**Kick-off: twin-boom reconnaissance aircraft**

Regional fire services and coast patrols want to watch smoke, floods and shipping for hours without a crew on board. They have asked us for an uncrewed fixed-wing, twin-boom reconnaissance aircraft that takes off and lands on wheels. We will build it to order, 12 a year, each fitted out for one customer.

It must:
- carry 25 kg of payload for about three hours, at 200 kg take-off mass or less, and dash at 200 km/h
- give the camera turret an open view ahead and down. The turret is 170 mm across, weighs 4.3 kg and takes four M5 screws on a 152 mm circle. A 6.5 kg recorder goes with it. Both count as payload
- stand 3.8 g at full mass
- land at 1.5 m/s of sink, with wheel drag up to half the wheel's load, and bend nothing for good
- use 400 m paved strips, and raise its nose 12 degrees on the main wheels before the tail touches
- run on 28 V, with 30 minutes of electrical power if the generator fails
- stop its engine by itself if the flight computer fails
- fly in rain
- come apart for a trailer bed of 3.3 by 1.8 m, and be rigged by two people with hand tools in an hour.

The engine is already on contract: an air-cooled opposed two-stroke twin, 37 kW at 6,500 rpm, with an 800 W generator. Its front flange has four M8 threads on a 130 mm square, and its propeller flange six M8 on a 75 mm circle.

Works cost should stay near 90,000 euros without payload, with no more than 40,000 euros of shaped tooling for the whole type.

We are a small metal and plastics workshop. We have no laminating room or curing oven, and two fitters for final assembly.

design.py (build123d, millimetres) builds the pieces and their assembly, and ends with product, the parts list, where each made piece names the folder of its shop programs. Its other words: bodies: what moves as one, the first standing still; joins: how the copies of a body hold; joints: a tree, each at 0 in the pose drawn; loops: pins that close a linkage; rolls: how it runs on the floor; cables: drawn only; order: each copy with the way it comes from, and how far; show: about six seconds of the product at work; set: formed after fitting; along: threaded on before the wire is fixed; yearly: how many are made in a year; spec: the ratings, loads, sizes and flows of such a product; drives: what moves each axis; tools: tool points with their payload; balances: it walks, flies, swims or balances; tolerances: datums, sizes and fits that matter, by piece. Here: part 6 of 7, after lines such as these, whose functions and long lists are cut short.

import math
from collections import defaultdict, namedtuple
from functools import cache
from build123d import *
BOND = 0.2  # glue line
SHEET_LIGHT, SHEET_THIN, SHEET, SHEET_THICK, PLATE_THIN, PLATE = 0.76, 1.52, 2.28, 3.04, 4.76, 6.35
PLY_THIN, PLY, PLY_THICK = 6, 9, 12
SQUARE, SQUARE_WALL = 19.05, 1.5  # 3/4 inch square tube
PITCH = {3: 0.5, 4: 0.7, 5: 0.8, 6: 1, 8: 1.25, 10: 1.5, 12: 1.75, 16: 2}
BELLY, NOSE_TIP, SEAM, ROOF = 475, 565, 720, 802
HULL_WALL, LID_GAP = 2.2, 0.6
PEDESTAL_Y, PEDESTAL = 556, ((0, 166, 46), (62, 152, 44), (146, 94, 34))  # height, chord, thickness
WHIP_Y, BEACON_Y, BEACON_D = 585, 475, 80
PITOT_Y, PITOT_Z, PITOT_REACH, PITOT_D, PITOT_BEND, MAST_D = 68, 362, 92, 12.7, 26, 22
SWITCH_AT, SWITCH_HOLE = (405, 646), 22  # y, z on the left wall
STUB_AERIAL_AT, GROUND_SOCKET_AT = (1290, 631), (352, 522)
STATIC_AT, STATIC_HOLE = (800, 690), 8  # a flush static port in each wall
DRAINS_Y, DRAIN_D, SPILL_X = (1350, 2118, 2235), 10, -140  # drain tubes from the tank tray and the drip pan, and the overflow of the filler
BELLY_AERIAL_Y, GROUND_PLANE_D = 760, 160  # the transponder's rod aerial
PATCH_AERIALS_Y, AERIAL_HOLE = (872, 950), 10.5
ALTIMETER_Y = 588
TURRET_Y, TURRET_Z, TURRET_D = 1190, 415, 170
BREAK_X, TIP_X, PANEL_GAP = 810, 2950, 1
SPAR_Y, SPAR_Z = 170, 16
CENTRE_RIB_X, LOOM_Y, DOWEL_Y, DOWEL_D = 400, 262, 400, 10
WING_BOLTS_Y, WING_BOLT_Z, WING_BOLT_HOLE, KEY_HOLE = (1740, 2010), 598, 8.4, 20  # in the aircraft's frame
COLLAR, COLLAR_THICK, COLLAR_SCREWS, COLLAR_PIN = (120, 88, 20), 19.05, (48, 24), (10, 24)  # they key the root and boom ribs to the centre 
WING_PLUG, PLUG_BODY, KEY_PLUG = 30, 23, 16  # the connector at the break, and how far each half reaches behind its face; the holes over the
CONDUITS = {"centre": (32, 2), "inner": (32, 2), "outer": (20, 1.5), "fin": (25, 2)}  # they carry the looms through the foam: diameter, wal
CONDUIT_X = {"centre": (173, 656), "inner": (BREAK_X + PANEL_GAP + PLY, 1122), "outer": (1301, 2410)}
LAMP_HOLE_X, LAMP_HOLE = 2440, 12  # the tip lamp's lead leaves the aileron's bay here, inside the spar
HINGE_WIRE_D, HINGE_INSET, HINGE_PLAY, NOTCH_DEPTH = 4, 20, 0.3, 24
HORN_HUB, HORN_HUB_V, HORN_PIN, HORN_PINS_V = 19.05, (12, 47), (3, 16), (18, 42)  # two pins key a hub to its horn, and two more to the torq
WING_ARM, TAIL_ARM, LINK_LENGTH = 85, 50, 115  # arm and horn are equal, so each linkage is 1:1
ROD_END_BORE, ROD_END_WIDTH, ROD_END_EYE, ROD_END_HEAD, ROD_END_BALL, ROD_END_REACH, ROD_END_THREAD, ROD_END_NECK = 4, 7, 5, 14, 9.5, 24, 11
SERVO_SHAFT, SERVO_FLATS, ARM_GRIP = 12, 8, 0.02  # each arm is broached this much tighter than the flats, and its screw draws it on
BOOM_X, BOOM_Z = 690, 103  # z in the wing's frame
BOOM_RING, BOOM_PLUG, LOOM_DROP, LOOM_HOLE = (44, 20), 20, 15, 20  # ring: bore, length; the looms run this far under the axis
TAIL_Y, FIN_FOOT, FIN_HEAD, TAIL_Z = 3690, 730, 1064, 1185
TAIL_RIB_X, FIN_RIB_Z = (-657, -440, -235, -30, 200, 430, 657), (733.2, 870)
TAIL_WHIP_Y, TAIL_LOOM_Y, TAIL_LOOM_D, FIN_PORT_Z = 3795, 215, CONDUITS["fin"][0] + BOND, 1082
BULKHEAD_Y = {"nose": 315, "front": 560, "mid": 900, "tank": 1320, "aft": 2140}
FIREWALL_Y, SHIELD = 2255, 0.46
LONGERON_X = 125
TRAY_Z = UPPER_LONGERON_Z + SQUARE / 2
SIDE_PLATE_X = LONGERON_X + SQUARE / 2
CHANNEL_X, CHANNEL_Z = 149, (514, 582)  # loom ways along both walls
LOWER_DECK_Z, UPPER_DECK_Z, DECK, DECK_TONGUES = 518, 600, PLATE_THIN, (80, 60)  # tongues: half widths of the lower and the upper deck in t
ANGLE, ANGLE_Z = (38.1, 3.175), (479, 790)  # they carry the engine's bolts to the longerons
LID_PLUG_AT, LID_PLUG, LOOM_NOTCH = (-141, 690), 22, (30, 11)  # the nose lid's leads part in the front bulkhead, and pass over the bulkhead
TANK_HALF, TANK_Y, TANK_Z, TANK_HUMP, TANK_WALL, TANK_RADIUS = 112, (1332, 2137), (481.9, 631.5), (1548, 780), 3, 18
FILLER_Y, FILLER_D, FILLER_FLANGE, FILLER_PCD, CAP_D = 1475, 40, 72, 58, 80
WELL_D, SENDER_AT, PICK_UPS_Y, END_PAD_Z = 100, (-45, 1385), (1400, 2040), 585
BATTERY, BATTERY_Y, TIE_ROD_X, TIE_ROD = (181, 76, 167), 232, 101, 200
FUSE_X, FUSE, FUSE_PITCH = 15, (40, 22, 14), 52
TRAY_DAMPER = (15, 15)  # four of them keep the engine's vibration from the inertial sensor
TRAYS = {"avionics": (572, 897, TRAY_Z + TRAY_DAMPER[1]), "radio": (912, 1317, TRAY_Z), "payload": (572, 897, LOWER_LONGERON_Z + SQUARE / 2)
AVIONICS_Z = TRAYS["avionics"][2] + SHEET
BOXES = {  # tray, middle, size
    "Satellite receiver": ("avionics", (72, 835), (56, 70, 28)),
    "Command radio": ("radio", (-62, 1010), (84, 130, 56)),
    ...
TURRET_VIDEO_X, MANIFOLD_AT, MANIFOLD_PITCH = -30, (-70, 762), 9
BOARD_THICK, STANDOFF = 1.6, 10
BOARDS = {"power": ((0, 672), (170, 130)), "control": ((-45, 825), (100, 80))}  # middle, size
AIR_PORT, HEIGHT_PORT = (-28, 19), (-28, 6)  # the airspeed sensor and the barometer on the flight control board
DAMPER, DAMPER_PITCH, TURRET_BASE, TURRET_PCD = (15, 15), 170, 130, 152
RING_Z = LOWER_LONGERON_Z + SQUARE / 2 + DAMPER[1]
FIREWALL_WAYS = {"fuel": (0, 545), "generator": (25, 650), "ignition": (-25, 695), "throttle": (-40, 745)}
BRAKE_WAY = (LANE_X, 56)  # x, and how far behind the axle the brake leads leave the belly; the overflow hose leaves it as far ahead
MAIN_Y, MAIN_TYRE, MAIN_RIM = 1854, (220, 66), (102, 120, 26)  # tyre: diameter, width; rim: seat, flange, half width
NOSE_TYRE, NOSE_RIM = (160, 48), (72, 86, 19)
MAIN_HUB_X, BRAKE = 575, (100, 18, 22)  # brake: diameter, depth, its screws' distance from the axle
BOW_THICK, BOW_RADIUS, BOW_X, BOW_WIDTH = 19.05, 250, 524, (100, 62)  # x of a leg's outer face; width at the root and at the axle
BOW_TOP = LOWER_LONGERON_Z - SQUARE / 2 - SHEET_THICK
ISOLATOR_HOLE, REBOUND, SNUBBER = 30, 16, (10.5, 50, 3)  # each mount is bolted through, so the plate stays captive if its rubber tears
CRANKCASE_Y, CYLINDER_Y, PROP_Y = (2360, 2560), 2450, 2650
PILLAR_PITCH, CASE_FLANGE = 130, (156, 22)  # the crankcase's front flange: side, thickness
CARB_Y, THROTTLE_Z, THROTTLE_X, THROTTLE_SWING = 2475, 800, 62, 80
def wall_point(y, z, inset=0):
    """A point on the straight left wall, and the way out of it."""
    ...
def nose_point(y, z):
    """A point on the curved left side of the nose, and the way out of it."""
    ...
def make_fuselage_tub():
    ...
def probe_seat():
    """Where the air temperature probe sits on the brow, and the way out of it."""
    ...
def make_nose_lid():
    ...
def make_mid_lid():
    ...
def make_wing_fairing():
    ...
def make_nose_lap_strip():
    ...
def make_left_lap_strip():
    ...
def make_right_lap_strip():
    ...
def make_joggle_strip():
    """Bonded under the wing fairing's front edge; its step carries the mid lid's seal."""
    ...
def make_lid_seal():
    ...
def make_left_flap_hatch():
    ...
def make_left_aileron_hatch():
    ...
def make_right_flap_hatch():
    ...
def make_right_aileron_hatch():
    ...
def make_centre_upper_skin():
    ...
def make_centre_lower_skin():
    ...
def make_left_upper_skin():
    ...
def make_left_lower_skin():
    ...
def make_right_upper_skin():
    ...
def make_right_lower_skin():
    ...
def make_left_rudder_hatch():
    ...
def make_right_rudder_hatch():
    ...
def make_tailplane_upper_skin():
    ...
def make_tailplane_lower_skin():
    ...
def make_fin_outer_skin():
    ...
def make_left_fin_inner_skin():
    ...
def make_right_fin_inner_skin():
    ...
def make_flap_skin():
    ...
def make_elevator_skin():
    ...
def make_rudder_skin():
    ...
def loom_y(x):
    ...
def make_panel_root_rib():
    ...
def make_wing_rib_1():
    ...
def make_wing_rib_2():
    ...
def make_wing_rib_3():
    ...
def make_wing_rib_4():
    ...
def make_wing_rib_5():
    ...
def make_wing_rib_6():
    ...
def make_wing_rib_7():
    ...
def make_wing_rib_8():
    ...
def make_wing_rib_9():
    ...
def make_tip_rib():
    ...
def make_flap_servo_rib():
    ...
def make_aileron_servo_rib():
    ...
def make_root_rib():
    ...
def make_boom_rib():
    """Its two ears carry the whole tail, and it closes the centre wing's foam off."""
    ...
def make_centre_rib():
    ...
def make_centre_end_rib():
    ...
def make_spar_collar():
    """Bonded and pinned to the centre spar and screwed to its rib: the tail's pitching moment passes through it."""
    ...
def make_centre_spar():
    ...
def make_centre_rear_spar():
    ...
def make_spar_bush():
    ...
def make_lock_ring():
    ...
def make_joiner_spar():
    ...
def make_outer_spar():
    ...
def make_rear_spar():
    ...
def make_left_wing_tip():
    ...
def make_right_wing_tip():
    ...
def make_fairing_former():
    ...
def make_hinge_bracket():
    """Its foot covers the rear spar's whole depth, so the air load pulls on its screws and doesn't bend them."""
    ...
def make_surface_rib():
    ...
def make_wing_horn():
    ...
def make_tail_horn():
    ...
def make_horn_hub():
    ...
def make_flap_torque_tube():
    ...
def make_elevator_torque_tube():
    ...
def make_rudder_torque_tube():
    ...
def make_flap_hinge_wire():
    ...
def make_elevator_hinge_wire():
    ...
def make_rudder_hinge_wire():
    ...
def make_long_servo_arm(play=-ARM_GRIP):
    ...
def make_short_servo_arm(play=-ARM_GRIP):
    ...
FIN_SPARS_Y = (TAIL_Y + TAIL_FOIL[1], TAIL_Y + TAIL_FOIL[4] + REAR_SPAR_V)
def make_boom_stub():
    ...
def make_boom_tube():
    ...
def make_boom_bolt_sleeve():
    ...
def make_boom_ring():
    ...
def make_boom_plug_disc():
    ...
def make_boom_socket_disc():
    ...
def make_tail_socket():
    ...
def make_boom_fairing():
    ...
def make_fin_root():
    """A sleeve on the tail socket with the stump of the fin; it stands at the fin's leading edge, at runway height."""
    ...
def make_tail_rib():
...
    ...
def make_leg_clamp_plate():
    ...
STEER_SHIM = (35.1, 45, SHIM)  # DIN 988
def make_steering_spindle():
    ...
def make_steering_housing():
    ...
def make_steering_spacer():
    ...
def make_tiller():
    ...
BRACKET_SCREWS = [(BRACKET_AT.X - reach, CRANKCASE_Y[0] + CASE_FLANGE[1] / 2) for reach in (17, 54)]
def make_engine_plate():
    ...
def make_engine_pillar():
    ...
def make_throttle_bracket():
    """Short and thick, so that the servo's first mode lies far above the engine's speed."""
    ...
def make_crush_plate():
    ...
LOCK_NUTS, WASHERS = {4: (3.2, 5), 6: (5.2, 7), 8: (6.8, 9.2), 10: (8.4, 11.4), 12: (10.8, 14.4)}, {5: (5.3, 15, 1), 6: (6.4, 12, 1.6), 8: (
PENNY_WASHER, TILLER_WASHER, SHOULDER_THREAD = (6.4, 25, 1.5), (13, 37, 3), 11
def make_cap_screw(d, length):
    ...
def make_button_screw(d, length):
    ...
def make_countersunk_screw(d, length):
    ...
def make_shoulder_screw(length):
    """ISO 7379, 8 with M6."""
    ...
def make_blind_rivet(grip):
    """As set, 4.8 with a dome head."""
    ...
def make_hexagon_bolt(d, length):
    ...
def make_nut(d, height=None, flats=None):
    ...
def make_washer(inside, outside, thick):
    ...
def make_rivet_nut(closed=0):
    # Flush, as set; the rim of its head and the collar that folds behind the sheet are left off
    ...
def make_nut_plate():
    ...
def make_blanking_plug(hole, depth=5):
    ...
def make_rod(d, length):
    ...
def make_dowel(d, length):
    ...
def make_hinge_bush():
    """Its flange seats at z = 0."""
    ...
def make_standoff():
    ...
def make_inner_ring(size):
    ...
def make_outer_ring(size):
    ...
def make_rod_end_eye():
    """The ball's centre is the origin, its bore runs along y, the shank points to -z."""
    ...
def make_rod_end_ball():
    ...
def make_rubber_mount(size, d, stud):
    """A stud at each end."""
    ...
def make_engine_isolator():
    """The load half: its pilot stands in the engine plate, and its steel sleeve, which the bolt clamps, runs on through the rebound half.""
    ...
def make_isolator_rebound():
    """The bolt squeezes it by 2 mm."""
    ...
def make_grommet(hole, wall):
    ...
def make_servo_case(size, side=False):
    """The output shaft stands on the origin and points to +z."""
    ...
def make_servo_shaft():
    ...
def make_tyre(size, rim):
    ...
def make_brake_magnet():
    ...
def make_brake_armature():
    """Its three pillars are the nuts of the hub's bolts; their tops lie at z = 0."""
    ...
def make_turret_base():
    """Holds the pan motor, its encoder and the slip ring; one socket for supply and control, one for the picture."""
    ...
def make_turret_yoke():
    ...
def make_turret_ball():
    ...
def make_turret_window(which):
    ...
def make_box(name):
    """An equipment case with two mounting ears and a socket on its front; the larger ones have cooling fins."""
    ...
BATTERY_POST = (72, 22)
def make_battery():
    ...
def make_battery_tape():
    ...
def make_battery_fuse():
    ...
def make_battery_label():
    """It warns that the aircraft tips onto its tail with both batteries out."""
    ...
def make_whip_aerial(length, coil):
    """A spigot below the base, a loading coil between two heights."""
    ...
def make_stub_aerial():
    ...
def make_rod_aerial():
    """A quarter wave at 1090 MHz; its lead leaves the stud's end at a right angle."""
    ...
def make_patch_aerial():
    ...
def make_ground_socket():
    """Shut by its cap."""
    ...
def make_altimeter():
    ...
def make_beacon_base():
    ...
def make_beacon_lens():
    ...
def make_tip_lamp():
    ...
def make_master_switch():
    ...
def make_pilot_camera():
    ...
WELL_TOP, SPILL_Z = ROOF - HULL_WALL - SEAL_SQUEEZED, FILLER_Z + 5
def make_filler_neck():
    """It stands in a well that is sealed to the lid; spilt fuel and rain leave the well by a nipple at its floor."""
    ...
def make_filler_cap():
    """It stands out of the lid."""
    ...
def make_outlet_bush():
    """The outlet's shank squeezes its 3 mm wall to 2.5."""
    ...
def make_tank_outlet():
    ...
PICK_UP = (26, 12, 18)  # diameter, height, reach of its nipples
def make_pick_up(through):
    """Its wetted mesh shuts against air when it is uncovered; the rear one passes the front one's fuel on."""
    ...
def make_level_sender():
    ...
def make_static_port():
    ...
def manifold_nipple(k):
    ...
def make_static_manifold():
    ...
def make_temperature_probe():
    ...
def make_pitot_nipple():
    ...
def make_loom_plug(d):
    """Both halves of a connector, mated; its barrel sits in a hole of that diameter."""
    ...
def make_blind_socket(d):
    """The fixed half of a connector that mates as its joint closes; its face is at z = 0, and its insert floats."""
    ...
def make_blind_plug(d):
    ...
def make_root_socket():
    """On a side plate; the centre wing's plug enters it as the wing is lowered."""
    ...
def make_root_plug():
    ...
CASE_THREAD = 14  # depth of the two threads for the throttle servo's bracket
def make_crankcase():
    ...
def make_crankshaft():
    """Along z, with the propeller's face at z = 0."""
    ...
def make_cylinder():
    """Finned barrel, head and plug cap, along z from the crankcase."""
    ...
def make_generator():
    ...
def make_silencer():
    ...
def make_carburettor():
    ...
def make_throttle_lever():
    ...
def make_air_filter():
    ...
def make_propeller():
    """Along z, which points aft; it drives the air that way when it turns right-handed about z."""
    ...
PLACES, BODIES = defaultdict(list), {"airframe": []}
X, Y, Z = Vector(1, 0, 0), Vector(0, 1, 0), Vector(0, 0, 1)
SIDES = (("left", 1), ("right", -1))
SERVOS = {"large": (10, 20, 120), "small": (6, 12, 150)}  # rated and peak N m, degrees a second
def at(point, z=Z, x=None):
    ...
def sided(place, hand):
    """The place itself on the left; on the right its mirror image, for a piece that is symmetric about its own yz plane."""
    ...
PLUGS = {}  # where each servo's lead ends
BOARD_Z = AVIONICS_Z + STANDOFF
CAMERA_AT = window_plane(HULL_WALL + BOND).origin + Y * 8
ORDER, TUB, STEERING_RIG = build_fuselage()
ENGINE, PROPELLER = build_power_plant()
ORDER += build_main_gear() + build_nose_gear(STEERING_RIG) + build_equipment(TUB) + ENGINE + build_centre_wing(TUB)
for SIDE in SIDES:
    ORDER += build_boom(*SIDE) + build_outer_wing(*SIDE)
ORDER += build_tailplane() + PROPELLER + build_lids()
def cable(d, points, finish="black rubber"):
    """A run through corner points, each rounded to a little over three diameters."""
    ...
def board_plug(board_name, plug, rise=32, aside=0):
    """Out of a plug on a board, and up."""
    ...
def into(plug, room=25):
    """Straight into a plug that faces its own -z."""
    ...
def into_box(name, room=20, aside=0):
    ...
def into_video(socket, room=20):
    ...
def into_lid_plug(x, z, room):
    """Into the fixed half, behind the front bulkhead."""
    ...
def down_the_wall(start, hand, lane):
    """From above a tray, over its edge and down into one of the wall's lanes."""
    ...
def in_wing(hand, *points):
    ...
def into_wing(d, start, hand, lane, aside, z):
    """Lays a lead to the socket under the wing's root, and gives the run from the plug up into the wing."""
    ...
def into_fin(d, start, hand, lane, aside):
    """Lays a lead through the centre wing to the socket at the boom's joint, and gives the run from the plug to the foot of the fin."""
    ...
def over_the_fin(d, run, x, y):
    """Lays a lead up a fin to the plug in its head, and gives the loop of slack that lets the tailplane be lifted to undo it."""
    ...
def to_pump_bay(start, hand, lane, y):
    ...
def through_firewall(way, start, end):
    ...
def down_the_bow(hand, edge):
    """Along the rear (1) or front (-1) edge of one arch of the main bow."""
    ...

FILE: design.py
def run_cables():
    for side, hand in SIDES:
        run = into_wing(6, board_plug("power", f"{side} wing"), hand, 4, -8, SPAR_Z)
        cable(6, run + in_wing(hand, (CENTRE_RIB_X - 60, LOOM_Y - 6, SPAR_Z), (BREAK_X - PLUG_BODY, LOOM_Y - 6, SPAR_Z)))

        def outward(end, y, z):
            return in_wing(hand, (BREAK_X + PANEL_GAP + PLUG_BODY, LOOM_Y + y, SPAR_Z + z), (end, loom_y(end) + y, SPAR_Z + z))

        plug = into(PLUGS[f"{side} flap"], 18)
        cable(5, outward(abs(plug[0].X), 4, 2) + plug)
        cable(5, outward(CONDUIT_X["outer"][1] + 6, 2, -3) + into(PLUGS[f"{side} aileron"], 16))
        in_spar = in_wing(hand, (LAMP_HOLE_X, SPAR_Y + 44, SPAR_Z), (LAMP_HOLE_X, SPAR_Y, SPAR_Z), (TIP_X + 12, SPAR_Y, SPAR_Z))
        cable(3, outward(CONDUIT_X["outer"][1] + 6, -3, 3) + in_spar + into(PLUGS[f"{side} lamp"], 16))

        run, x, y = into_fin(5, board_plug("power", f"{side} tail"), hand, 3, 3.2)
        plug = into(PLUGS[f"{side} rudder"], 30)
        cable(5, [*run, (x, y, FIN_RIB_Z[1] + 28), *plug])

        start = board_plug("power", "brakes", 46 + 4 * hand, 2 * hand)
        run, z = down_the_wall(start, hand, 0)
        x, y, brake = hand * BRAKE_WAY[0], MAIN_Y + BRAKE_WAY[1], hand * (BOW_X + BRAKE[1] / 2)
        cable(4, [*run, (x, y, z), (x, y, BOW_TOP - BOW_THICK / 2 - 4), *down_the_bow(hand, 1), (brake, MAIN_Y + 44, MAIN_Z + 76), (brake, MAIN_Y + 25, MAIN_Z + 43.3)])

    run, x, y = into_fin(5, board_plug("power", "elevator"), -1, 5, -3.2)
    plug = into(PLUGS["elevator"], 30)
    cable(5, [*over_the_fin(5, run, x, y), (x, y, TAIL_Z), (plug[0].X, y, TAIL_Z), *plug])
    run, x, y = into_fin(4, into_box("Video transmitter", 15, 4)[::-1], 1, 5, -3.2)
    cable(4, [*over_the_fin(4, run, x, y)[:-1], *[(BOOM_X + 19, FIN_SPARS_Y[0] + y, 1135) for y in (30, -15)], (BOOM_X, TAIL_WHIP_Y, 1160), (BOOM_X, TAIL_WHIP_Y, TAIL_Z + WHIP_SEAT - 12)])

    generator, bay = CRANKCASE_Y[0] - 46, 2200
    cable(7, to_pump_bay(into_box("Generator regulator", 26, 4)[::-1], 1, 6, bay) + [(95, bay, 580), *through_firewall("generator", bay, generator)], "red rubber")
    cable(5, to_pump_bay(board_plug("power", "engine stop", 54, 2), -1, 2, bay) + [(-105, bay, 585), *through_firewall("ignition", bay, generator)])
    plug = into(PLUGS["throttle"], 30)
    cable(4, to_pump_bay(board_plug("power", "throttle"), -1, 6, bay + 10) + [(-100, bay + 10, 600), *through_firewall("throttle", bay + 10, 2284), (plug[0].X, 2284, THROTTLE_Z), *plug])
    for name, hand, start in (("Fuel valve", -1, board_plug("power", "engine", 32, 3)), ("Fuel pump", 1, board_plug("power", "engine", 60, -3))):
        plug = into_box(name, 11)
        cable(3, to_pump_bay(start, hand, 1, plug[0].Y) + plug)

    floor, y = TRAYS["pump"][2] + SHEET, BOXES["Fuel pump"][1][1]
    (ahead, behind), reach, low = PICK_UPS_Y, PICK_UP[2], TANK_Z[0] + TANK_WALL + PICK_UP[1] / 2
    pick_ups = [(0, ahead + reach, low), (0, behind - reach, low)], [(0, behind + reach, low), (0, behind + 36, low), (0, TANK_Y[1] - 36, OUTLET_Z), (0, TANK_Y[1] - 16, OUTLET_Z)]  # they lie on the tank's floor
    for run in (*pick_ups, [(0, TANK_Y[1] + 18, OUTLET_Z), (0, y, OUTLET_Z), (-33, y, OUTLET_Z)], [(-55, y + 12, floor + 52), (-55, y + 12, floor + 88), (55, y + 12, floor + 88), (55, y + 12, floor + 58)],
                [(27, y + 16, FIREWALL_WAYS["fuel"][1]), *through_firewall("fuel", y + 16, 2345), (-125, 2345, 610), (-125, 2345, 775), (-90, CARB_Y, 790), (-40, CARB_Y, 790)]):
        cable(8, run, "yellow plastic")
    x, y = -BRAKE_WAY[0], MAIN_Y - BRAKE_WAY[1]  # the overflow falls all the way, and ends low on the right leg, clear of the belly
    inside = [(-WELL_D / 2 - 12, FILLER_Y, SPILL_Z), (-122, FILLER_Y, SPILL_Z - 2), (SPILL_X, FILLER_Y, 690), (SPILL_X, FILLER_Y, 560), (SPILL_X, y - 70, 514), (x, y, 508)]
    cable(6, [*inside, (x, y, BOW_TOP - 16), *down_the_bow(-1, -1)[1:-1]])
    cable(3, [(WELL_D / 2 - 3, FILLER_Y, SPILL_Z), (LONGERON_X, FILLER_Y, SPILL_Z), (LONGERON_X, FILLER_Y, TRAY_Z)], "green rubber")  # bonds the filler to the frame
    (x, y), top = SENDER_AT, TANK_HUMP[1] + 8
    run = to_pump_bay(board_plug("power", "sender"), 1, 2, y - 40)
    cable(3, [*run, (CHANNEL_X + 5, y, lane_z(2)), (CHANNEL_X + 5, y, 690), (LONGERON_X, y, 715), (LONGERON_X, y, top), (x + 18, y, top)])

    post, (x, y), lane = LOWER_DECK_Z + DECK + BATTERY[2] + 5, (BATTERY_POST[0], BATTERY[1] / 2 + BATTERY_POST[1]), 718
    front, rear = BATTERY_Y - y, BATTERY_Y + y
    cable(6, [(x, front, post), (x, front, lane), (x, rear, lane), (x, rear, post)])
    fuse, (switch, out) = post - 5 + PLATE_THIN + FUSE[2], wall_point(*SWITCH_AT)
    cable(6, [(-x, rear, post), (-x, rear, 736), (FUSE_X - 12, BATTERY_Y, 736), (FUSE_X - 12, BATTERY_Y, fuse)], "red rubber")
    cable(6, [(FUSE_X + 12, BATTERY_Y, fuse), (FUSE_X + 12, BATTERY_Y, 736), (60, 340, 730), switch - out * 72 - Y * 5, switch - out * 34 - Y * 5], "red rubber")
    cable(6, [switch - out * 34 + Y * 5, switch - out * 80 + Y * 5, (20, 520, 700), *board_plug("power", "battery", 60, 3)[::-1]], "red rubber")
    cable(6, [(-x, front, post), (-x, front, lane), (-55, rear - 20, lane + 8), (-55, 480, lane + 8), *board_plug("power", "battery", 68, -3)[::-1]])
    cable(6, into_box("Generator regulator", 22, -4)[::-1] + [(0, 1118, 700), (0, 880, 700), *board_plug("power", "regulator", 52)[::-1]], "red rubber")

    plug = into(PLUGS["steering"], 45)
    cable(4, board_plug("power", "nose", 52) + [(plug[0].X, 535, 700), (plug[0].X, plug[0].Y, 660), *plug])
    point, out = wall_point(*SWITCH_AT)
    cable(4, board_plug("power", "engine stop", 40, -3) + [(60, 500, 680), point - out * 70, point - out * 34])
    point, out = nose_point(*GROUND_SOCKET_AT)
    plus, minus = ([point - out * 23 + Vector(0, aside, up) for up in (9, 150)] + [(97, 358 + aside, 715)] for aside in (-4, 4))
    cable(5, plus + [(FUSE_X + 12, BATTERY_Y + 7, 730), (FUSE_X + 12, BATTERY_Y + 7, fuse)], "red rubber")
    cable(5, minus + [(-20, 300, 745), (-x + 3, front, 730), (-x + 3, front, post)])
    cable(5, board_plug("power", "payload", 76) + [(112, 860, 722), (112, 1100, 712), (CHANNEL_X + 3, TURRET_Y, 690), (CHANNEL_X + 3, TURRET_Y, 599), (0, TURRET_Y, 599), (0, TURRET_Y, RING_Z + 68)])
    plug = into_box("Mission recorder", 13)
    cable(4, board_plug("power", "avionics", 32, -4) + [(-CHANNEL_X - 3, plug[0].Y, 672), (-CHANNEL_X - 3, plug[0].Y, plug[0].Z), *plug])
    cable(3, board_plug("control", "payload", 85) + [(x, ALTIMETER_Y - 1.6, z) for x, z in ((CHANNEL_X + 3, 690), (CHANNEL_X + 3, 570), (0, 570), (0, BELLY + 10))])
    cable(5, board_plug("power", "control", 30) + board_plug("control", "power", 30)[::-1])
    cable(3, board_plug("control", "satellite", 16) + [(30, 778, 664), *into_box("Satellite receiver", 12)])
    cable(3, board_plug("control", "radio", 30) + into_box("Command radio", 45, -5))
    for branch, name, x in (("radio", "Command radio", -20), ("video", "Video transmitter", 20)):
        cable(4, board_plug("power", branch, 44) + [(x, 850, 692), *into_box(name, 45, -2)])
    cable(4, board_plug("power", "avionics", 60, 4) + [(-112, 860, 705), (-112, 1105, 700), *into_box("Transponder", 30, -4)])
    point, out = wall_point(*STUB_AERIAL_AT)
    cable(3, into_box("Command radio", 26, 8)[::-1] + [(-54, 909, 705), (0, 1000, 712), (140, point.Y, 705), point - out * 21, point - out * 10])
    start, x, y = into_box("Transponder", 12, 4)[::-1], -CHANNEL_X - 6, ALTIMETER_Y + 1.6
    cable(3, [*start, (x, start[-1].Y, start[-1].Z), (x, start[-1].Y, 540), (x, y, 540), (0, y, 540), (0, y, BELLY + 13), (0, BELLY_AERIAL_Y - 4, BELLY + 13)])
    y = PATCH_AERIALS_Y[1]  # its slack lets the mid lid be lifted and the lead be unscrewed
    cable(3, [(0, y, ROOF - 10), (0, y, 760), (0, y + 110, 750), (50, y + 110, 735), (50, y - 70, 735), (77, 760, 715), *into_box("Satellite receiver", 30, 5)])


def run_video():
    """Coaxial lines: both cameras to the recorder, and the recorder to the transmitter."""
    plug = into_video("turret in", 40)
    cable(4, [(TURRET_VIDEO_X, TURRET_Y, RING_Z + 68), (TURRET_VIDEO_X, TURRET_Y, 599), (TURRET_VIDEO_X, 1000, 599), *plug])
    start, end, x = into_video("recorder out", 88)[::-1], into_video("transmitter in", 17), SIDE_PLATE_X + SHEET + 3.2
    cable(4, [*start, (x, start[-1].Y, start[-1].Z), (x, start[-1].Y, end[0].Z), (x, end[0].Y, end[0].Z), *end])
    start, end = into_lid_plug(0, -4, 20)[::-1], into_video("pilot in", 13)
    cable(3, [*start, (start[-1].X, start[-1].Y, end[0].Z), (-90, end[0].Y, end[0].Z), *end])


def run_nose_lid():
    """Beacon, pilot's camera, probe and both aerials share one loom with a loop of slack; it parts at the plug in the front bulkhead."""
    cable(4, board_plug("power", "lid", 68) + [(-100, 640, 716), *into_lid_plug(4, 0, 40)])
    cable(3, into_box("Satellite receiver", 30, -5)[::-1] + [(67, 760, 725), (-100, 680, 725), *into_lid_plug(0, 4, 60)])
    cable(4, into_box("Command radio", 14, 4)[::-1] + [(-58, 921, 755), (-110, 760, 750), *into_lid_plug(-4, 0, 80)])
    (x, z), roof = LID_PLUG_AT, ROOF - HULL_WALL - 6
    fork = Vector(0, 525, roof)
    cable(8, [(x, BULKHEAD_Y["front"] - 14, z), (x, 490, z), (-70, 430, 755), (70, 430, 760), (70, fork.Y, roof - 6), fork])
    cable(3, [fork, (0, 505, 765), (0, BEACON_Y, 765), (0, BEACON_Y, ROOF - 12)])
    cable(4, [fork, (0, WHIP_Y + 25, roof), (0, WHIP_Y + 25, ROOF + 30), (0, WHIP_Y, ROOF + 90), (0, WHIP_Y, ROOF + PEDESTAL[-1][0] - 12)])
    cable(3, [fork, (14, 600, roof), (14, 830, 765), (0, PATCH_AERIALS_Y[0], 765), (0, PATCH_AERIALS_Y[0], ROOF - 10)])
    ahead, (point, out) = [fork, (18, 485, roof), (8, 400, roof - 2), (8, 300, roof - 8), (8, 165, 730)], probe_seat()
    cable(4, [*ahead, (0, 135, CAMERA_AT.Z), CAMERA_AT + Y * CAMERA_LENGTH])
    cable(2, [ahead[-1], point - out * 24, point - out * 8])


def run_air_lines():
    """Pitot pressure to the airspeed sensor; static pressure from both walls to its other port and to the barometer."""
    def sensor(port, aside=0):
        (x, y), top = BOARDS["control"][0], 742 if aside < 0 else 700
        return [(x + port[0], y + port[1] + aside, z) for z in (top, BOARD_Z + BOARD_THICK)]

    def manifold(k, top):
        x, _, z = manifold_nipple(k)
        return [(MANIFOLD_AT[0] + x, MANIFOLD_AT[1], high) for high in (top, AVIONICS_Z + z + 8)]

    runs = [[(0, PITOT_Y, PITOT_TOP + 10), (0, PITOT_Y, 584), (-35, 138, 615), (-35, 142, 708), (-35, 540, 742), *sensor(AIR_PORT, -2.6)]]
    runs += [manifold(k, 700)[::-1] + sensor(*port) for k, port in ((1, (HEIGHT_PORT,)), (2, (AIR_PORT, 2.6)))]
    for k, hand in ((3, 1), (0, -1)):
        port = sided(at(*wall_point(*STATIC_AT), Y), hand)
        runs.append([(port * Pos(0, 0, -reach)).position for reach in (14, 38)] + manifold(k, 715))
    for run in runs:
        cable(5, run, "white silicone")


run_cables()
run_video()
run_nose_lid()
run_air_lines()


def copies(piece, shape):
    return [place * shape for place in PLACES[piece]]


if __name__ == "__main__":
    assembly = Compound(children=[
        *copies("Fuselage tub", make_fuselage_tub()),  # Fuselage tub
        *copies("Nose lid", make_nose_lid()),  # Nose lid
        *copies("Mid lid", make_mid_lid()),  # Mid lid
        *copies("Wing fairing", make_wing_fairing()),  # Wing fairing
        *copies("Centre upper skin", make_centre_upper_skin()),  # Centre upper skin
        *copies("Centre lower skin", make_centre_lower_skin()),  # Centre lower skin
        *copies("Left upper skin", make_left_upper_skin()),  # Left upper skin
        *copies("Left lower skin", make_left_lower_skin()),  # Left lower skin
        *copies("Right upper skin", make_right_upper_skin()),  # Right upper skin
        *copies("Right lower skin", make_right_lower_skin()),  # Right lower skin
        *copies("Tailplane upper skin", make_tailplane_upper_skin()),  # Tailplane upper skin
        *copies("Tailplane lower skin", make_tailplane_lower_skin()),  # Tailplane lower skin
        *copies("Elevator skin", make_elevator_skin()),  # Elevator skin
        *copies("Fin outer skin", make_fin_outer_skin()),  # Fin outer skin
        *copies("Left fin inner skin", make_left_fin_inner_skin()),  # Left fin inner skin
        *copies("Right fin inner skin", make_right_fin_inner_skin()),  # Right fin inner skin
        *copies("Flap skin", make_flap_skin()),  # Flap skin
        *copies("Rudder skin", make_rudder_skin()),  # Rudder skin
        *copies("Aileron skin", make_flap_skin()),  # Aileron skin
        *copies("Left wing tip", make_left_wing_tip()),  # Left wing tip
        *copies("Right wing tip", make_right_wing_tip()),  # Right wing tip
        *copies("Boom fairing", make_boom_fairing()),  # Boom fairing
        *copies("Fin root", make_fin_root()),  # Fin root
        *copies("Left tail corner", make_left_tail_corner()),  # Left tail corner
        *copies("Right tail corner", make_right_tail_corner()),  # Right tail corner
        *copies("Aerial pedestal", make_aerial_pedestal()),  # Aerial pedestal
        *copies("Left flap hatch", make_left_flap_hatch()),  # Left flap hatch
        *copies("Left aileron hatch", make_left_aileron_hatch()),  # Left aileron hatch
        *copies("Left rudder hatch", make_left_rudder_hatch()),  # Left rudder hatch
        *copies("Right flap hatch", make_right_flap_hatch()),  # Right flap hatch
        *copies("Right aileron hatch", make_right_aileron_hatch()),  # Right aileron hatch
        *copies("Right rudder hatch", make_right_rudder_hatch()),  # Right rudder hatch
        *copies("Elevator hatch", make_left_rudder_hatch()),  # Elevator hatch
        *copies("Pitot mast", make_pitot_mast()),  # Pitot mast
        *copies("Camera mount", make_camera_mount()),  # Camera mount
        *copies("Nose bulkhead", make_nose_bulkhead()),  # Nose bulkhead
        *copies("Front bulkhead", make_front_bulkhead()),  # Front bulkhead
        *copies("Ring bulkhead", make_ring_bulkhead()),  # Ring bulkhead
        *copies("Tank bulkhead", make_tank_bulkhead()),  # Tank bulkhead
        *copies("Aft bulkhead", make_aft_bulkhead()),  # Aft bulkhead
        *copies("Firewall", make_firewall()),  # Firewall
        *copies("Fairing former", make_fairing_former()),  # Fairing former
        *copies("Battery frame", make_battery_frame()),  # Battery frame
        *copies("Centre rib", make_centre_rib()),  # Centre rib
        *copies("Centre end rib", make_centre_end_rib()),  # Centre end rib
        *copies("Panel root rib", make_panel_root_rib()),  # Panel root rib
        *copies("Wing rib 1", make_wing_rib_1()),  # Wing rib 1
        *copies("Wing rib 2", make_wing_rib_2()),  # Wing rib 2
        *copies("Wing rib 3", make_wing_rib_3()),  # Wing rib 3
        *copies("Wing rib 4", make_wing_rib_4()),  # Wing rib 4
        *copies("Wing rib 5", make_wing_rib_5()),  # Wing rib 5
        *copies("Wing rib 6", make_wing_rib_6()),  # Wing rib 6
        *copies("Wing rib 7", make_wing_rib_7()),  # Wing rib 7
        *copies("Wing rib 8", make_wing_rib_8()),  # Wing rib 8
        *copies("Wing rib 9", make_wing_rib_9()),  # Wing rib 9
        *copies("Boom plug disc", make_boom_plug_disc()),  # Boom plug disc
        *copies("Boom socket disc", make_boom_socket_disc()),  # Boom socket disc
        *copies("Flap servo rib", make_flap_servo_rib()),  # Flap servo rib
        *copies("Aileron servo rib", make_aileron_servo_rib()),  # Aileron servo rib
        *copies("Tip rib", make_tip_rib()),  # Tip rib
        *copies("Surface rib", make_surface_rib()),  # Surface rib
        *copies("Tail rib", make_tail_rib()),  # Tail rib
        *copies("Tail servo rib", make_tail_servo_rib()),  # Tail servo rib
        *copies("Fire shield", make_fire_shield()),  # Fire shield
        *copies("Nose window", make_nose_window()),  # Nose window
        *copies("Tank pad", make_tank_pad()),  # Tank pad
        *copies("Filler gasket", make_filler_gasket()),  # Filler gasket
        *copies("Well seal", make_well_seal()),  # Well seal
        *copies("Root rib", make_root_rib()),  # Root rib
        *copies("Boom rib", make_boom_rib()),  # Boom rib
        *copies("Spar collar", make_spar_collar()),  # Spar collar
        *copies("Side plate", make_side_plate()),  # Side plate
        *copies("Long servo arm", make_long_servo_arm()),  # Long servo arm
        *copies("Short servo arm", make_short_servo_arm()),  # Short servo arm
        *copies("Wing horn", make_wing_horn()),  # Wing horn
        *copies("Tail horn", make_tail_horn()),  # Tail horn
        *copies("Engine plate", make_engine_plate()),  # Engine plate
        *copies("Bow pad", make_bow_pad()),  # Bow pad
        *copies("Front side plate", make_front_side_plate()),  # Front side plate
        *copies("Mid side plate", make_mid_side_plate()),  # Mid side plate
        *copies("Nose web", make_nose_web()),  # Nose web
        *copies("Tiller", make_tiller()),  # Tiller
        *copies("Lid sill", make_lid_sill()),  # Lid sill
        *copies("Lower deck", make_lower_deck()),  # Lower deck
        *copies("Upper deck", make_upper_deck()),  # Upper deck
        *copies("Battery bar", make_battery_bar()),  # Battery bar
        *copies("Avionics tray", make_avionics_tray()),  # Avionics tray
        *copies("Radio tray", make_radio_tray()),  # Radio tray
        *copies("Payload tray", make_payload_tray()),  # Payload tray
        *copies("Pump tray", make_pump_tray()),  # Pump tray
        *copies("Turret ring", make_turret_ring()),  # Turret ring
        *copies("Tank strap", make_tank_strap()),  # Tank strap
        *copies("Leg clamp plate", make_leg_clamp_plate()),  # Leg clamp plate
        *copies("Crush plate", make_crush_plate()),  # Crush plate
        *copies("Main bow", make_main_bow()),  # Main bow
        *copies("Nose leg", make_nose_leg()),  # Nose leg
        *copies("Nose fork", make_nose_fork()),  # Nose fork
        *copies("Lid tab", make_lid_tab()),  # Lid tab
        *copies("Fairing tab", make_fairing_tab()),  # Fairing tab
        *copies("Tank tray", make_tank_tray()),  # Tank tray
        *copies("Throttle bracket", make_throttle_bracket()),  # Throttle bracket
        *copies("Centre spar", make_centre_spar()),  # Centre spar
        *copies("Joiner spar", make_joiner_spar()),  # Joiner spar
        *copies("Outer spar", make_outer_spar()),  # Outer spar
        *copies("Centre rear spar", make_centre_rear_spar()),  # Centre rear spar
        *copies("Rear spar", make_rear_spar()),  # Rear spar
        *copies("Upper longeron", make_upper_longeron()),  # Upper longeron
        *copies("Lower longeron", make_lower_longeron()),  # Lower longeron
        *copies("Left firewall angle", make_left_firewall_angle()),  # Left firewall angle
        *copies("Right firewall angle", make_right_firewall_angle()),  # Right firewall angle
        *copies("Fin post", make_fin_post()),  # Fin post
        *copies("Fin spigot", make_fin_spigot()),  # Fin spigot
        *copies("Fin rear spar", make_fin_rear_spar()),  # Fin rear spar
        *copies("Tailplane spar", make_tailplane_spar()),  # Tailplane spar
        *copies("Tailplane rear spar", make_tailplane_rear_spar()),  # Tailplane rear spar
        *copies("Post plug", make_post_plug()),  # Post plug
        *copies("Spar plug", make_spar_plug()),  # Spar plug
        *copies("Steering spacer", make_steering_spacer()),  # Steering spacer
        *copies("Boom stub", make_boom_stub()),  # Boom stub
        *copies("Tail socket", make_tail_socket()),  # Tail socket
        *copies("Boom tube", make_boom_tube()),  # Boom tube
        *copies("Flap hinge wire", make_flap_hinge_wire()),  # Flap hinge wire
        *copies("Elevator hinge wire", make_elevator_hinge_wire()),  # Elevator hinge wire
        *copies("Rudder hinge wire", make_rudder_hinge_wire()),  # Rudder hinge wire
        *copies("Pitot tube", make_pitot_tube()),  # Pitot tube
        *copies("Spar bush", make_spar_bush()),  # Spar bush
        *copies("Main hub half", make_main_hub_half()),  # Main hub half
        *copies("Nose hub half", make_nose_hub_half()),  # Nose hub half
        *copies("Main centring ring", make_main_centring_ring()),  # Main centring ring
        *copies("Nose centring ring", make_nose_centring_ring()),  # Nose centring ring
        *copies("Steering housing", make_steering_housing()),  # Steering housing
        *copies("Engine pillar", make_engine_pillar()),  # Engine pillar
        *copies("Main wheel spacer", make_main_wheel_spacer()),  # Main wheel spacer
        *copies("Nose wheel spacer", make_nose_wheel_spacer()),  # Nose wheel spacer
        *copies("Fork spacer", make_fork_spacer()),  # Fork spacer
        *copies("Main axle", make_main_axle()),  # Main axle
        *copies("Steering spindle", make_steering_spindle()),  # Steering spindle
        *copies("Wing bush", make_wing_bush()),  # Wing bush
        *copies("Fuel tank", make_fuel_tank()),  # Fuel tank
        *copies("Power board", make_power_board()),  # Power board
        *copies("Flight control board", make_flight_control_board()),  # Flight control board
        *copies("Mast collar", make_mast_collar()),  # Mast collar
        *copies("Nose lap strip", make_nose_lap_strip()),  # Nose lap strip
        *copies("Left lap strip", make_left_lap_strip()),  # Left lap strip
        *copies("Right lap strip", make_right_lap_strip()),  # Right lap strip
        *copies("Joggle strip", make_joggle_strip()),  # Joggle strip
        *copies("Round end plug", make_round_end_plug()),  # Round end plug
        *copies("Square end plug", make_square_end_plug()),  # Square end plug
        *copies("Fin bolt sleeve", make_fin_bolt_sleeve()),  # Fin bolt sleeve
        *copies("Boom bolt sleeve", make_boom_bolt_sleeve()),  # Boom bolt sleeve
        *copies("Boom ring", make_boom_ring()),  # Boom ring
        *copies("Lock ring", make_lock_ring()),  # Lock ring
        *copies("Bow insert", make_bow_insert()),  # Bow insert
        *copies("Flap torque tube", make_flap_torque_tube()),  # Flap torque tube
        *copies("Elevator torque tube", make_elevator_torque_tube()),  # Elevator torque tube
        *copies("Rudder torque tube", make_rudder_torque_tube()),  # Rudder torque tube
        *copies("Hinge bracket", make_hinge_bracket()),  # Hinge bracket
        *copies("Horn hub", make_horn_hub()),  # Horn hub
        *copies("Left flap servo box", make_left_flap_servo_box()),  # Left flap servo box
        *copies("Left flap arm box", make_left_flap_arm_box()),  # Left flap arm box
        *copies("Left aileron servo box", make_left_aileron_servo_box()),  # Left aileron servo box
        *copies("Left aileron arm box", make_left_aileron_arm_box()),  # Left aileron arm box
        *copies("Right flap servo box", make_right_flap_servo_box()),  # Right flap servo box
        *copies("Right flap arm box", make_right_flap_arm_box()),  # Right flap arm box
        *copies("Right aileron servo box", make_right_aileron_servo_box()),  # Right aileron servo box
        *copies("Right aileron arm box", make_right_aileron_arm_box()),  # Right aileron arm box
        *copies("Elevator servo box", make_elevator_servo_box()),  # Elevator servo box
        *copies("Rudder servo box", make_rudder_servo_box()),  # Rudder servo box
        *copies("Left root plug box", make_left_root_plug_box()),  # Left root plug box
        *copies("Right root plug box", make_right_root_plug_box()),  # Right root plug box
        *copies("Lock screw sleeve", make_lock_screw_sleeve()),  # Lock screw sleeve
        *copies("Drip pan", make_drip_pan()),  # Drip pan
        *copies("Centre conduit", make_centre_conduit()),  # Centre conduit
        *copies("Inner conduit", make_inner_conduit()),  # Inner conduit
        *copies("Outer conduit", make_outer_conduit()),  # Outer conduit
        *copies("Fin conduit", make_fin_conduit()),  # Fin conduit
        *copies("Wing dam", make_wing_dam()),  # Wing dam
        *copies("Tailplane dam", make_tailplane_dam()),  # Tailplane dam
        *copies("Fin dam", make_fin_dam()),  # Fin dam
        *copies("Ground plane", make_ground_plane()),  # Ground plane
        *copies("Left loom seal", make_left_loom_seal()),  # Left loom seal
        *copies("Right loom seal", make_right_loom_seal()),  # Right loom seal
        *copies("Longeron plug", make_longeron_plug()),  # Longeron plug
        *copies("Crush tube", make_crush_tube()),  # Crush tube
        *copies("Drain tube", make_drain_tube()),  # Drain tube
        *copies("Bow saddle", make_bow_saddle()),  # Bow saddle
        *copies("Tail skid", make_tail_skid()),  # Tail skid
        *copies("Servo screw, thread lock", make_button_screw(4, 12)),  # Servo screw, thread lock
        *copies("Long servo screw, thread lock", make_button_screw(4, 16)),  # Long servo screw, thread lock
        *copies("Link screw, thread lock", make_button_screw(4, 12)),  # Link screw, thread lock
        *copies("Hinge screw, thread lock", make_button_screw(4, 16)),  # Hinge screw, thread lock
        *copies("Bracket screw, thread lock", make_cap_screw(6, 20)),  # Bracket screw, thread lock
        *copies("Tray screw, thread lock", make_button_screw(4, 12)),  # Tray screw, thread lock
        *copies("Lid screw, nylon patch", make_button_screw(4, 12)),  # Lid screw, nylon patch
        *copies("Filler screw, thread lock", make_button_screw(4, 16)),  # Filler screw, thread lock
        *copies("Fuse screw, thread lock", make_button_screw(4, 8)),  # Fuse screw, thread lock
        *copies("Hatch screw", make_button_screw(3, 8)),  # Hatch screw
        *copies("Arm screw, thread lock", make_button_screw(5, 10)),  # Arm screw, thread lock
        *copies("Turret screw, thread lock", make_button_screw(5, 10)),  # Turret screw, thread lock
        *copies("Insert screw, thread lock", make_button_screw(5, 16)),  # Insert screw, thread lock
        *copies("Board screw, thread lock", make_cap_screw(3, 6)),  # Board screw, thread lock
        *copies("Nose hub bolt", make_cap_screw(4, 14)),  # Nose hub bolt
        *copies("Hub bolt, thread lock", make_cap_screw(5, 20)),  # Hub bolt, thread lock
        *copies("Brake screw, thread lock", make_cap_screw(5, 25)),  # Brake screw, thread lock
        *copies("Fork screw, thread lock", make_cap_screw(6, 25)),  # Fork screw, thread lock
        *copies("Leg screw, thread lock", make_cap_screw(8, 35)),  # Leg screw, thread lock
        *copies("Tailplane bolt, thread lock", make_cap_screw(6, 40)),  # Tailplane bolt, thread lock
        *copies("Boom joint bolt", make_shoulder_screw(70)),  # Boom joint bolt
        *copies("Boom bolt", make_shoulder_screw(80)),  # Boom bolt
        *copies("Fin bolt, thread lock", make_cap_screw(6, 100)),  # Fin bolt, thread lock
        *copies("Wing lock screw, thread lock", make_cap_screw(6, 20)),  # Wing lock screw, thread lock
        *copies("Collar screw, thread lock", make_cap_screw(6, 20)),  # Collar screw, thread lock
        *copies("Spigot screw, thread lock", make_cap_screw(6, 20)),  # Spigot screw, thread lock
        *copies("Wing bolt, thread lock", make_cap_screw(8, 20)),  # Wing bolt, thread lock
        *copies("Propeller bolt, wire locked", make_cap_screw(8, 70)),  # Propeller bolt, wire locked
        *copies("Engine bolt, thread lock", make_cap_screw(8, 80)),  # Engine bolt, thread lock
        *copies("Nose axle bolt", make_cap_screw(10, 100)),  # Nose axle bolt
        *copies("Mount bolt", make_cap_screw(10, 90)),  # Mount bolt
        *copies("Housing screw, thread lock", make_countersunk_screw(4, 10)),  # Housing screw, thread lock
        *copies("Bow bolt, thread lock", make_hexagon_bolt(8, 50)),  # Bow bolt, thread lock
        *copies("Jam nut", make_nut(4, 2)),  # Jam nut
        *copies("Tie rod nut", make_nut(6, 5.2)),  # Tie rod nut
        *copies("Standoff nut, thread lock", make_nut(3, 2.4)),  # Standoff nut, thread lock
        *copies("Lock nut M4", make_nut(4)),  # Lock nut M4
        *copies("Lock nut M6", make_nut(6)),  # Lock nut M6
        *copies("Lock nut M10", make_nut(10)),  # Lock nut M10
        *copies("Lock nut M12", make_nut(12)),  # Lock nut M12
        *copies("Pushrod", make_rod(4, LINK_LENGTH - 2 * (ROD_END_REACH - 8))),  # Pushrod
        *copies("Battery tie rod", make_rod(6, TIE_ROD)),  # Battery tie rod
        *copies("Wing dowel", make_dowel(DOWEL_D, 40)),  # Wing dowel

        *copies("Collar pin", make_dowel(*COLLAR_PIN)),  # Collar pin
        *copies("Horn pin", make_dowel(*HORN_PIN)),  # Horn pin
        *copies("Hinge bush", make_hinge_bush()),  # Hinge bush
        *copies("Bearing 6000 inner ring", make_inner_ring("6000")),  # Bearing 6000 inner ring
        *copies("Bearing 6000 outer ring", make_outer_ring("6000")),  # Bearing 6000 outer ring
        *copies("Bearing 6004 inner ring", make_inner_ring("6004")),  # Bearing 6004 inner ring
        *copies("Bearing 6004 outer ring", make_outer_ring("6004")),  # Bearing 6004 outer ring
        *copies("Bearing 6007 inner ring", make_inner_ring("6007")),  # Bearing 6007 inner ring
        *copies("Bearing 6007 outer ring", make_outer_ring("6007")),  # Bearing 6007 outer ring
        *copies("Washer M12", make_washer(*WASHERS[12])),  # Washer M12
        *copies("Washer M5", make_washer(*WASHERS[5])),  # Washer M5
        *copies("Washer M10", make_washer(*WASHERS[10])),  # Washer M10
        *copies("Washer M8", make_washer(*WASHERS[8])),  # Washer M8
        *copies("Washer M6", make_washer(*WASHERS[6])),  # Washer M6
        *copies("Penny washer M6", make_washer(*PENNY_WASHER)),  # Penny washer M6
        *copies("Penny washer M12", make_washer(*TILLER_WASHER)),  # Penny washer M12
        *copies("Snubbing washer", make_washer(*SNUBBER)),  # Snubbing washer
        *copies("Blind rivet", make_blind_rivet(SHEET + SQUARE_WALL)),  # Blind rivet
        *copies("Long blind rivet", make_blind_rivet(ANGLE[1] + SQUARE_WALL)),  # Long blind rivet
        *copies("Rivet nut", make_rivet_nut()),  # Rivet nut
        *copies("Sealed rivet nut", make_rivet_nut(5.5)),  # Sealed rivet nut
        *copies("Nut plate", make_nut_plate()),  # Nut plate
        *copies("Hinge wire clip", make_washer(HINGE_WIRE_D, 11.5, 1.3)),  # Hinge wire clip
        *copies("Shim ring", make_washer(*STEER_SHIM)),  # Shim ring
        *copies("Standoff", make_standoff()),  # Standoff
        *copies("Rod end", make_rod_end_eye()),  # Rod end
        *copies("Rod end ball", make_rod_end_ball()),  # Rod end ball
        *copies("Large servo case", make_servo_case("large")),  # Large servo case
        *copies("Large servo shaft", make_servo_shaft()),  # Large servo shaft
        *copies("Small servo case", make_servo_case("small")),  # Small servo case
        *copies("Small servo shaft", make_servo_shaft()),  # Small servo shaft
        *copies("Steering servo case", make_servo_case("large", side=True)),  # Steering servo case
        *copies("Steering servo shaft", make_servo_shaft()),  # Steering servo shaft
        *copies("Turret damper", make_rubber_mount(DAMPER, 4, 10)),  # Turret damper
        *copies("Tray damper", make_rubber_mount(TRAY_DAMPER, 4, 10)),  # Tray damper
        *copies("Engine isolator", make_engine_isolator()),  # Engine isolator
        *copies("Isolator rebound half", make_isolator_rebound()),  # Isolator rebound half
        *copies("Firewall bushing", make_grommet(20, PLY_THICK + SHIELD)),  # Firewall bushing
        *copies("Tray grommet", make_grommet(16, SHEET)),  # Tray grommet
        *copies("Rib grommet", make_grommet(CONDUITS["centre"][0] + BOND, PLATE_THIN)),  # Rib grommet
        *copies("Spar grommet", make_grommet(LAMP_HOLE, SHEET)),  # Spar grommet
        *copies("Boom grommet", make_grommet(LOOM_HOLE, PLATE_THIN)),  # Boom grommet
        *copies("Blanking plug", make_blanking_plug(KEY_HOLE)),  # Blanking plug
        *copies("Small blanking plug", make_blanking_plug(KEY_PLUG, 3)),  # Small blanking plug
        *copies("Inspection plug", make_blanking_plug(KEY_PLUG, 3)),  # Inspection plug
        *copies("Lid seal", make_lid_seal()),  # Lid seal
        *copies("Centre foam core", make_centre_core()),  # Centre foam core
        *copies("Left wing foam core", make_left_wing_core()),  # Left wing foam core
        *copies("Right wing foam core", make_right_wing_core()),  # Right wing foam core
        *copies("Tailplane foam core", make_tailplane_core()),  # Tailplane foam core
        *copies("Left fin foam core", make_left_fin_core()),  # Left fin foam core
        *copies("Right fin foam core", make_right_fin_core()),  # Right fin foam core
        *copies("Flap foam core", make_flap_core()),  # Flap foam core
        *copies("Elevator foam core", make_elevator_core()),  # Elevator foam core
        *copies("Rudder foam core", make_rudder_core()),  # Rudder foam core
        *copies("Main tyre", make_tyre(MAIN_TYRE, MAIN_RIM)),  # Main tyre
        *copies("Nose tyre", make_tyre(NOSE_TYRE, NOSE_RIM)),  # Nose tyre
        *copies("Brake magnet", make_brake_magnet()),  # Brake magnet
        *copies("Brake armature", make_brake_armature()),  # Brake armature
        *copies("Turret base", make_turret_base()),  # Turret base
        *copies("Turret yoke", make_turret_yoke()),  # Turret yoke
        *copies("Turret ball", make_turret_ball()),  # Turret ball
        *copies("Day camera window", make_turret_window(0)),  # Day camera window
        *copies("Thermal camera window", make_turret_window(1)),  # Thermal camera window
        *copies("Engine crankcase", make_crankcase()),  # Engine crankcase
        *copies("Engine crankshaft", make_crankshaft()),  # Engine crankshaft
        *copies("Engine cylinder", make_cylinder()),  # Engine cylinder
        *copies("Generator", make_generator()),  # Generator
        *copies("Silencer", make_silencer()),  # Silencer
        *copies("Carburettor", make_carburettor()),  # Carburettor
        *copies("Throttle lever", make_throttle_lever()),  # Throttle lever
        *copies("Air filter", make_air_filter()),  # Air filter
        *copies("Propeller", make_propeller()),  # Propeller
        *copies("Battery tape", make_battery_tape()),  # Battery tape
        *copies("Battery fuse", make_battery_fuse()),  # Battery fuse
        *copies("Battery label", make_battery_label()),  # Battery label
        *copies("Battery", make_battery()),  # Battery
        *copies("Satellite receiver", make_box("Satellite receiver")),  # Satellite receiver
        *copies("Command radio", make_box("Command radio")),  # Command radio
        *copies("Video transmitter", make_box("Video transmitter")),  # Video transmitter
        *copies("Transponder", make_box("Transponder")),  # Transponder
        *copies("Generator regulator", make_box("Generator regulator")),  # Generator regulator
        *copies("Mission recorder", make_box("Mission recorder")),  # Mission recorder
        *copies("Fuel pump", make_box("Fuel pump")),  # Fuel pump
        *copies("Fuel valve", make_box("Fuel valve")),  # Fuel valve
        *copies("Front whip aerial", make_whip_aerial(232, (22, 60))),  # Front whip aerial
        *copies("Tail whip aerial", make_whip_aerial(312, (84, 140))),  # Tail whip aerial
        *copies("Transponder aerial", make_rod_aerial()),  # Transponder aerial
        *copies("Backup aerial", make_stub_aerial()),  # Backup aerial
        *copies("Aerial nut", make_nut(10, 5)),  # Aerial nut
        *copies("Radar altimeter", make_altimeter()),  # Radar altimeter
        *copies("Beacon base", make_beacon_base()),  # Beacon base
        *copies("Beacon lens", make_beacon_lens()),  # Beacon lens
        *copies("Left tip lamp", make_tip_lamp()),  # Left tip lamp
        *copies("Right tip lamp", make_tip_lamp()),  # Right tip lamp
        *copies("Master switch", make_master_switch()),  # Master switch
        *copies("Patch aerial", make_patch_aerial()),  # Patch aerial
        *copies("Ground power socket", make_ground_socket()),  # Ground power socket
        *copies("Panel nut", make_nut(SWITCH_HOLE, 4, 27)),  # Panel nut
        *copies("Pilot camera", make_pilot_camera()),  # Pilot camera
        *copies("Filler neck", make_filler_neck()),  # Filler neck
        *copies("Filler cap", make_filler_cap()),  # Filler cap
        *copies("Outlet bush", make_outlet_bush()),  # Outlet bush
        *copies("Tank outlet", make_tank_outlet()),  # Tank outlet
        *copies("Front pick-up", make_pick_up(False)),  # Front pick-up
        *copies("Rear pick-up", make_pick_up(True)),  # Rear pick-up
        *copies("Level sender", make_level_sender()),  # Level sender
        *copies("Pitot nipple", make_pitot_nipple()),  # Pitot nipple
        *copies("Static port", make_static_port()),  # Static port
        *copies("Static manifold", make_static_manifold()),  # Static manifold
        *copies("Air temperature probe", make_temperature_probe()),  # Air temperature probe
        *copies("Boom plug", make_blind_plug(BOOM_PLUG)),  # Boom plug
        *copies("Boom socket", make_blind_socket(BOOM_PLUG)),  # Boom socket
        *copies("Wing plug", make_blind_plug(WING_PLUG)),  # Wing plug
        *copies("Wing socket", make_blind_socket(WING_PLUG)),  # Wing socket
        *copies("Root plug", make_root_plug()),  # Root plug
        *copies("Root socket", make_root_socket()),  # Root socket
        *copies("Fin head plug", make_loom_plug(TAIL_LOOM_D)),  # Fin head plug
        *copies("Lid plug", make_loom_plug(LID_PLUG)),  # Lid plug
    ])

ROD_END = "female rod end M4, bore 4, PTFE-lined, 3.5 kN"
SERVO_NAMES = {size: f"sealed brushless servo actuator 28 V with spur gears, magnetic encoder and RS-485 bus, {rated} N m rated, {peak} N m peak, shaft flats {SERVO_FLATS} h6" for size, (rated, peak, _) in SERVOS.items()}
STEERING_SERVO = SERVO_NAMES["large"] + ", socket on the side"
NOSE_BEARING, MAIN_BEARING = "BEARING 6000-2RS, sealed, 10 x 26 x 8", "BEARING 6004-2RS, sealed, 20 x 42 x 12"
STEERING_BEARING = "sealed deep groove ball bearing 6007-2RS, 35 x 62 x 14"
FOAM = "two-part polyurethane resin for rigid poured foam, 48 kg/m3"
WHEEL_BRAKE = "electromagnetic wheel brake 28 V 20 W, 25 N m"
TURRET = "stabilised camera turret 170 mm, 28 V 40 W, with direct-drive pan and tilt motors, encoders, slip ring, CAN control and SDI output"
ENGINE_NAME = "air-cooled two-stroke opposed twin petrol engine 520 cc, 37 kW at 6500 rpm, with carburettor, silencer, ignition, speed encoder and 800 W generator"
BEACON = "amber LED anti-collision beacon 28 V 8 W"


def made(folder, material, finish):
    return {"folder": folder, "material": material, "finish": finish}


def tapped(d, start, end, male=False):
    return {"male": male, "d": d, "pitch": PITCH.get(d, 1), "from": list(start), "to": list(end)}


def unit(name, material, finish, grams, threads=()):
    return {"bought": name, "material": material, "finish": finish, "grams": grams, **({"threads": threads} if threads else {})}


CASE_THREADS = [tapped(8, (x, CRANKCASE_Y[0], z), (x, CRANKCASE_Y[0] + CASE_FLANGE[1], z)) for x, z in square_of(PILLAR_PITCH)]
CASE_THREADS += [tapped(6, (x, y, CASE_FLANGE[0] / 2), (x, y, CASE_FLANGE[0] / 2 - CASE_THREAD)) for x, y in BRACKET_SCREWS]

product = {
    "name": "Twin-boom fixed-wing reconnaissance UAV",
    "yearly": 12,
    "pieces": {
        "Fuselage tub": made("fuselage_tub", "PC-ABS", "#c9cacb paint"),
        "Nose lid": made("nose_lid", "PC-ABS", "#c9cacb paint"),
        "Mid lid": made("mid_lid", "PC-ABS", "#c9cacb paint"),
        "Wing fairing": made("wing_fairing", "PC-ABS", "#c9cacb paint"),
        "Centre upper skin": made("centre_upper_skin", "PC-ABS", "#c9cacb paint"),
        "Centre lower skin": made("centre_lower_skin", "PC-ABS", "#c9cacb paint"),
        "Left upper skin": made("left_upper_skin", "PC-ABS", "#ee7a10 paint"),
        "Left lower skin": made("left_lower_skin", "PC-ABS", "#ee7a10 paint"),
        "Right upper skin": made("right_upper_skin", "PC-ABS", "#ee7a10 paint"),
        "Right lower skin": made("right_lower_skin", "PC-ABS", "#ee7a10 paint"),
        "Tailplane upper skin": made("tailplane_upper_skin", "PC-ABS", "#ee7a10 paint"),
        "Tailplane lower skin": made("tailplane_lower_skin", "PC-ABS", "#ee7a10 paint"),
        "Elevator skin": made("elevator_skin", "PC-ABS", "#ee7a10 paint"),
        "Fin outer skin": made("fin_outer_skin", "PC-ABS", "#c9cacb paint"),
        "Left fin inner skin": made("left_fin_inner_skin", "PC-ABS", "#c9cacb paint"),
        "Right fin inner skin": made("right_fin_inner_skin", "PC-ABS", "#c9cacb paint"),
        "Flap skin": made("flap_skin", "PC-ABS", "#c9cacb paint"),
        "Rudder skin": made("rudder_skin", "PC-ABS", "#c9cacb paint"),
        "Aileron skin": made("flap_skin", "PC-ABS", "#ee7a10 paint"),
        "Left wing tip": made("left_wing_tip", "PA12", "#c9cacb paint"),
        "Right wing tip": made("right_wing_tip", "PA12", "#c9cacb paint"),
        "Boom fairing": made("boom_fairing", "PA12", "#c9cacb paint"),
        "Fin root": made("fin_root", "PA12", "#c9cacb paint"),
        "Left tail corner": made("left_tail_corner", "PA12", "#c9cacb paint"),
        "Right tail corner": made("right_tail_corner", "PA12", "#c9cacb paint"),
        "Aerial pedestal": made("aerial_pedestal", "PA12", "#c9cacb paint"),
        "Left flap hatch": made("left_flap_hatch", "PA12", "#ee7a10 paint"),
        "Left aileron hatch": made("left_aileron_hatch", "PA12", "#ee7a10 paint"),
        "Left rudder hatch": made("left_rudder_hatch", "PA12", "#c9cacb paint"),
        "Right flap hatch": made("right_flap_hatch", "PA12", "#ee7a10 paint"),
        "Right aileron hatch": made("right_aileron_hatch", "PA12", "#ee7a10 paint"),
        "Right rudder hatch": made("right_rudder_hatch", "PA12", "#c9cacb paint"),
        "Elevator hatch": made("left_rudder_hatch", "PA12", "#ee7a10 paint"),
        "Pitot mast": made("pitot_mast", "PA12", "white paint"),
        "Camera mount": made("camera_mount", "PA12", "black paint"),
        "Nose bulkhead": made("nose_bulkhead", "plywood", "plywood"),
        "Front bulkhead": made("front_bulkhead", "plywood", "plywood"),
        "Ring bulkhead": made("ring_bulkhead", "plywood", "plywood"),
        "Tank bulkhead": made("tank_bulkhead", "plywood", "plywood"),
        "Aft bulkhead": made("aft_bulkhead", "plywood", "plywood"),
        "Firewall": made("firewall", "plywood", "plywood"),
        "Fairing former": made("fairing_former", "plywood", "plywood"),
        "Battery frame": made("battery_frame", "plywood", "plywood"),
        "Centre rib": made("centre_rib", "plywood", "plywood"),
        "Centre end rib": made("centre_end_rib", "plywood", "plywood"),
        "Panel root rib": made("panel_root_rib", "plywood", "plywood"),
        "Wing rib 1": made("wing_rib_1", "plywood", "plywood"),
        "Wing rib 2": made("wing_rib_2", "plywood", "plywood"),
        "Wing rib 3": made("wing_rib_3", "plywood", "plywood"),
        "Wing rib 4": made("wing_rib_4", "plywood", "plywood"),
        "Wing rib 5": made("wing_rib_5", "plywood", "plywood"),
        "Wing rib 6": made("wing_rib_6", "plywood", "plywood"),
        "Wing rib 7": made("wing_rib_7", "plywood", "plywood"),
        "Wing rib 8": made("wing_rib_8", "plywood", "plywood"),
        "Wing rib 9": made("wing_rib_9", "plywood", "plywood"),
        "Boom plug disc": made("boom_plug_disc", "plywood", "plywood"),
        "Boom socket disc": made("boom_socket_disc", "plywood", "plywood"),
        "Flap servo rib": made("flap_servo_rib", "plywood", "plywood"),
        "Aileron servo rib": made("aileron_servo_rib", "plywood", "plywood"),
        "Tip rib": made("tip_rib", "plywood", "plywood"),
        "Surface rib": made("surface_rib", "plywood", "plywood"),
        "Tail rib": made("tail_rib", "plywood", "plywood"),
        "Tail servo rib": made("tail_servo_rib", "plywood", "plywood"),
        "Fire shield": made("fire_shield", "stainless steel 304", "stainless steel"),
        "Nose window": made("nose_window", "acrylic", "#1c1826 plastic"),
        "Tank pad": made("tank_pad", "foam", "black foam"),
        "Filler gasket": made("filler_gasket", "rubber NBR", "black rubber"),
        "Well seal": made("well_seal", "foam", "black foam"),
        "Root rib": made("root_rib", "aluminium 7075-T6", "aluminium"),
        "Boom rib": made("boom_rib", "aluminium 7075-T6", "aluminium"),
        "Spar collar": made("spar_collar", "aluminium 7075-T6", "aluminium"),
        "Side plate": made("side_plate", "aluminium 7075-T6", "aluminium"),
        "Long servo arm": made("long_servo_arm", "aluminium 7075-T6", "black paint"),
        "Short servo arm": made("short_servo_arm", "aluminium 7075-T6", "black paint"),
        "Wing horn": made("wing_horn", "aluminium 6061-T6", "black paint"),
        "Tail horn": made("tail_horn", "aluminium 6061-T6", "black paint"),
        "Engine plate": made("engine_plate", "aluminium 6061-T6", "black paint"),
        "Bow pad": made("bow_pad", "aluminium 6061-T6", "black paint"),
        "Front side plate": made("front_side_plate", "aluminium 6061-T6", "aluminium"),
        "Mid side plate": made("mid_side_plate", "aluminium 6061-T6", "aluminium"),
        "Nose web": made("nose_web", "aluminium 6061-T6", "aluminium"),
        "Tiller": made("tiller", "aluminium 6061-T6", "aluminium"),
        "Lid sill": made("lid_sill", "aluminium 6061-T6", "aluminium"),
        "Lower deck": made("lower_deck", "aluminium 6061-T6", "aluminium"),
        "Upper deck": made("upper_deck", "aluminium 7075-T6", "aluminium"),
        "Battery bar": made("battery_bar", "aluminium 6061-T6", "aluminium"),
        "Avionics tray": made("avionics_tray", "aluminium 6061-T6", "aluminium"),
        "Radio tray": made("radio_tray", "aluminium 6061-T6", "aluminium"),
        "Payload tray": made("payload_tray", "aluminium 6061-T6", "aluminium"),
        "Pump tray": made("pump_tray", "aluminium 6061-T6", "aluminium"),
        "Turret ring": made("turret_ring", "aluminium 6061-T6", "aluminium"),
        "Tank strap": made("tank_strap", "aluminium 6061-T6", "aluminium"),
        "Leg clamp plate": made("leg_clamp_plate", "aluminium 6061-T6", "aluminium"),
        "Crush plate": made("crush_plate", "aluminium 6061-T6", "aluminium"),
        "Main bow": made("main_bow", "aluminium 7075-T6", "black paint"),
        "Nose leg": made("nose_leg", "alloy steel 42CrMo4", "black paint"),
        "Nose fork": made("nose_fork", "structural steel S355", "black paint"),
        "Lid tab": made("lid_tab", "aluminium 5052-H32", "aluminium"),
        "Fairing tab": made("fairing_tab", "aluminium 5052-H32", "aluminium"),
        "Tank tray": made("tank_tray", "aluminium 5052-H32", "aluminium"),
        "Throttle bracket": made("throttle_bracket", "aluminium 6061-T6", "black paint"),
        "Centre spar": made("centre_spar", "aluminium 7075-T6", "aluminium"),
        "Joiner spar": made("joiner_spar", "aluminium 7075-T6", "aluminium"),
        "Outer spar": made("outer_spar", "aluminium 7075-T6", "aluminium"),
        "Centre rear spar": made("centre_rear_spar", "aluminium 6061-T6", "aluminium"),
        "Rear spar": made("rear_spar", "aluminium 6061-T6", "aluminium"),
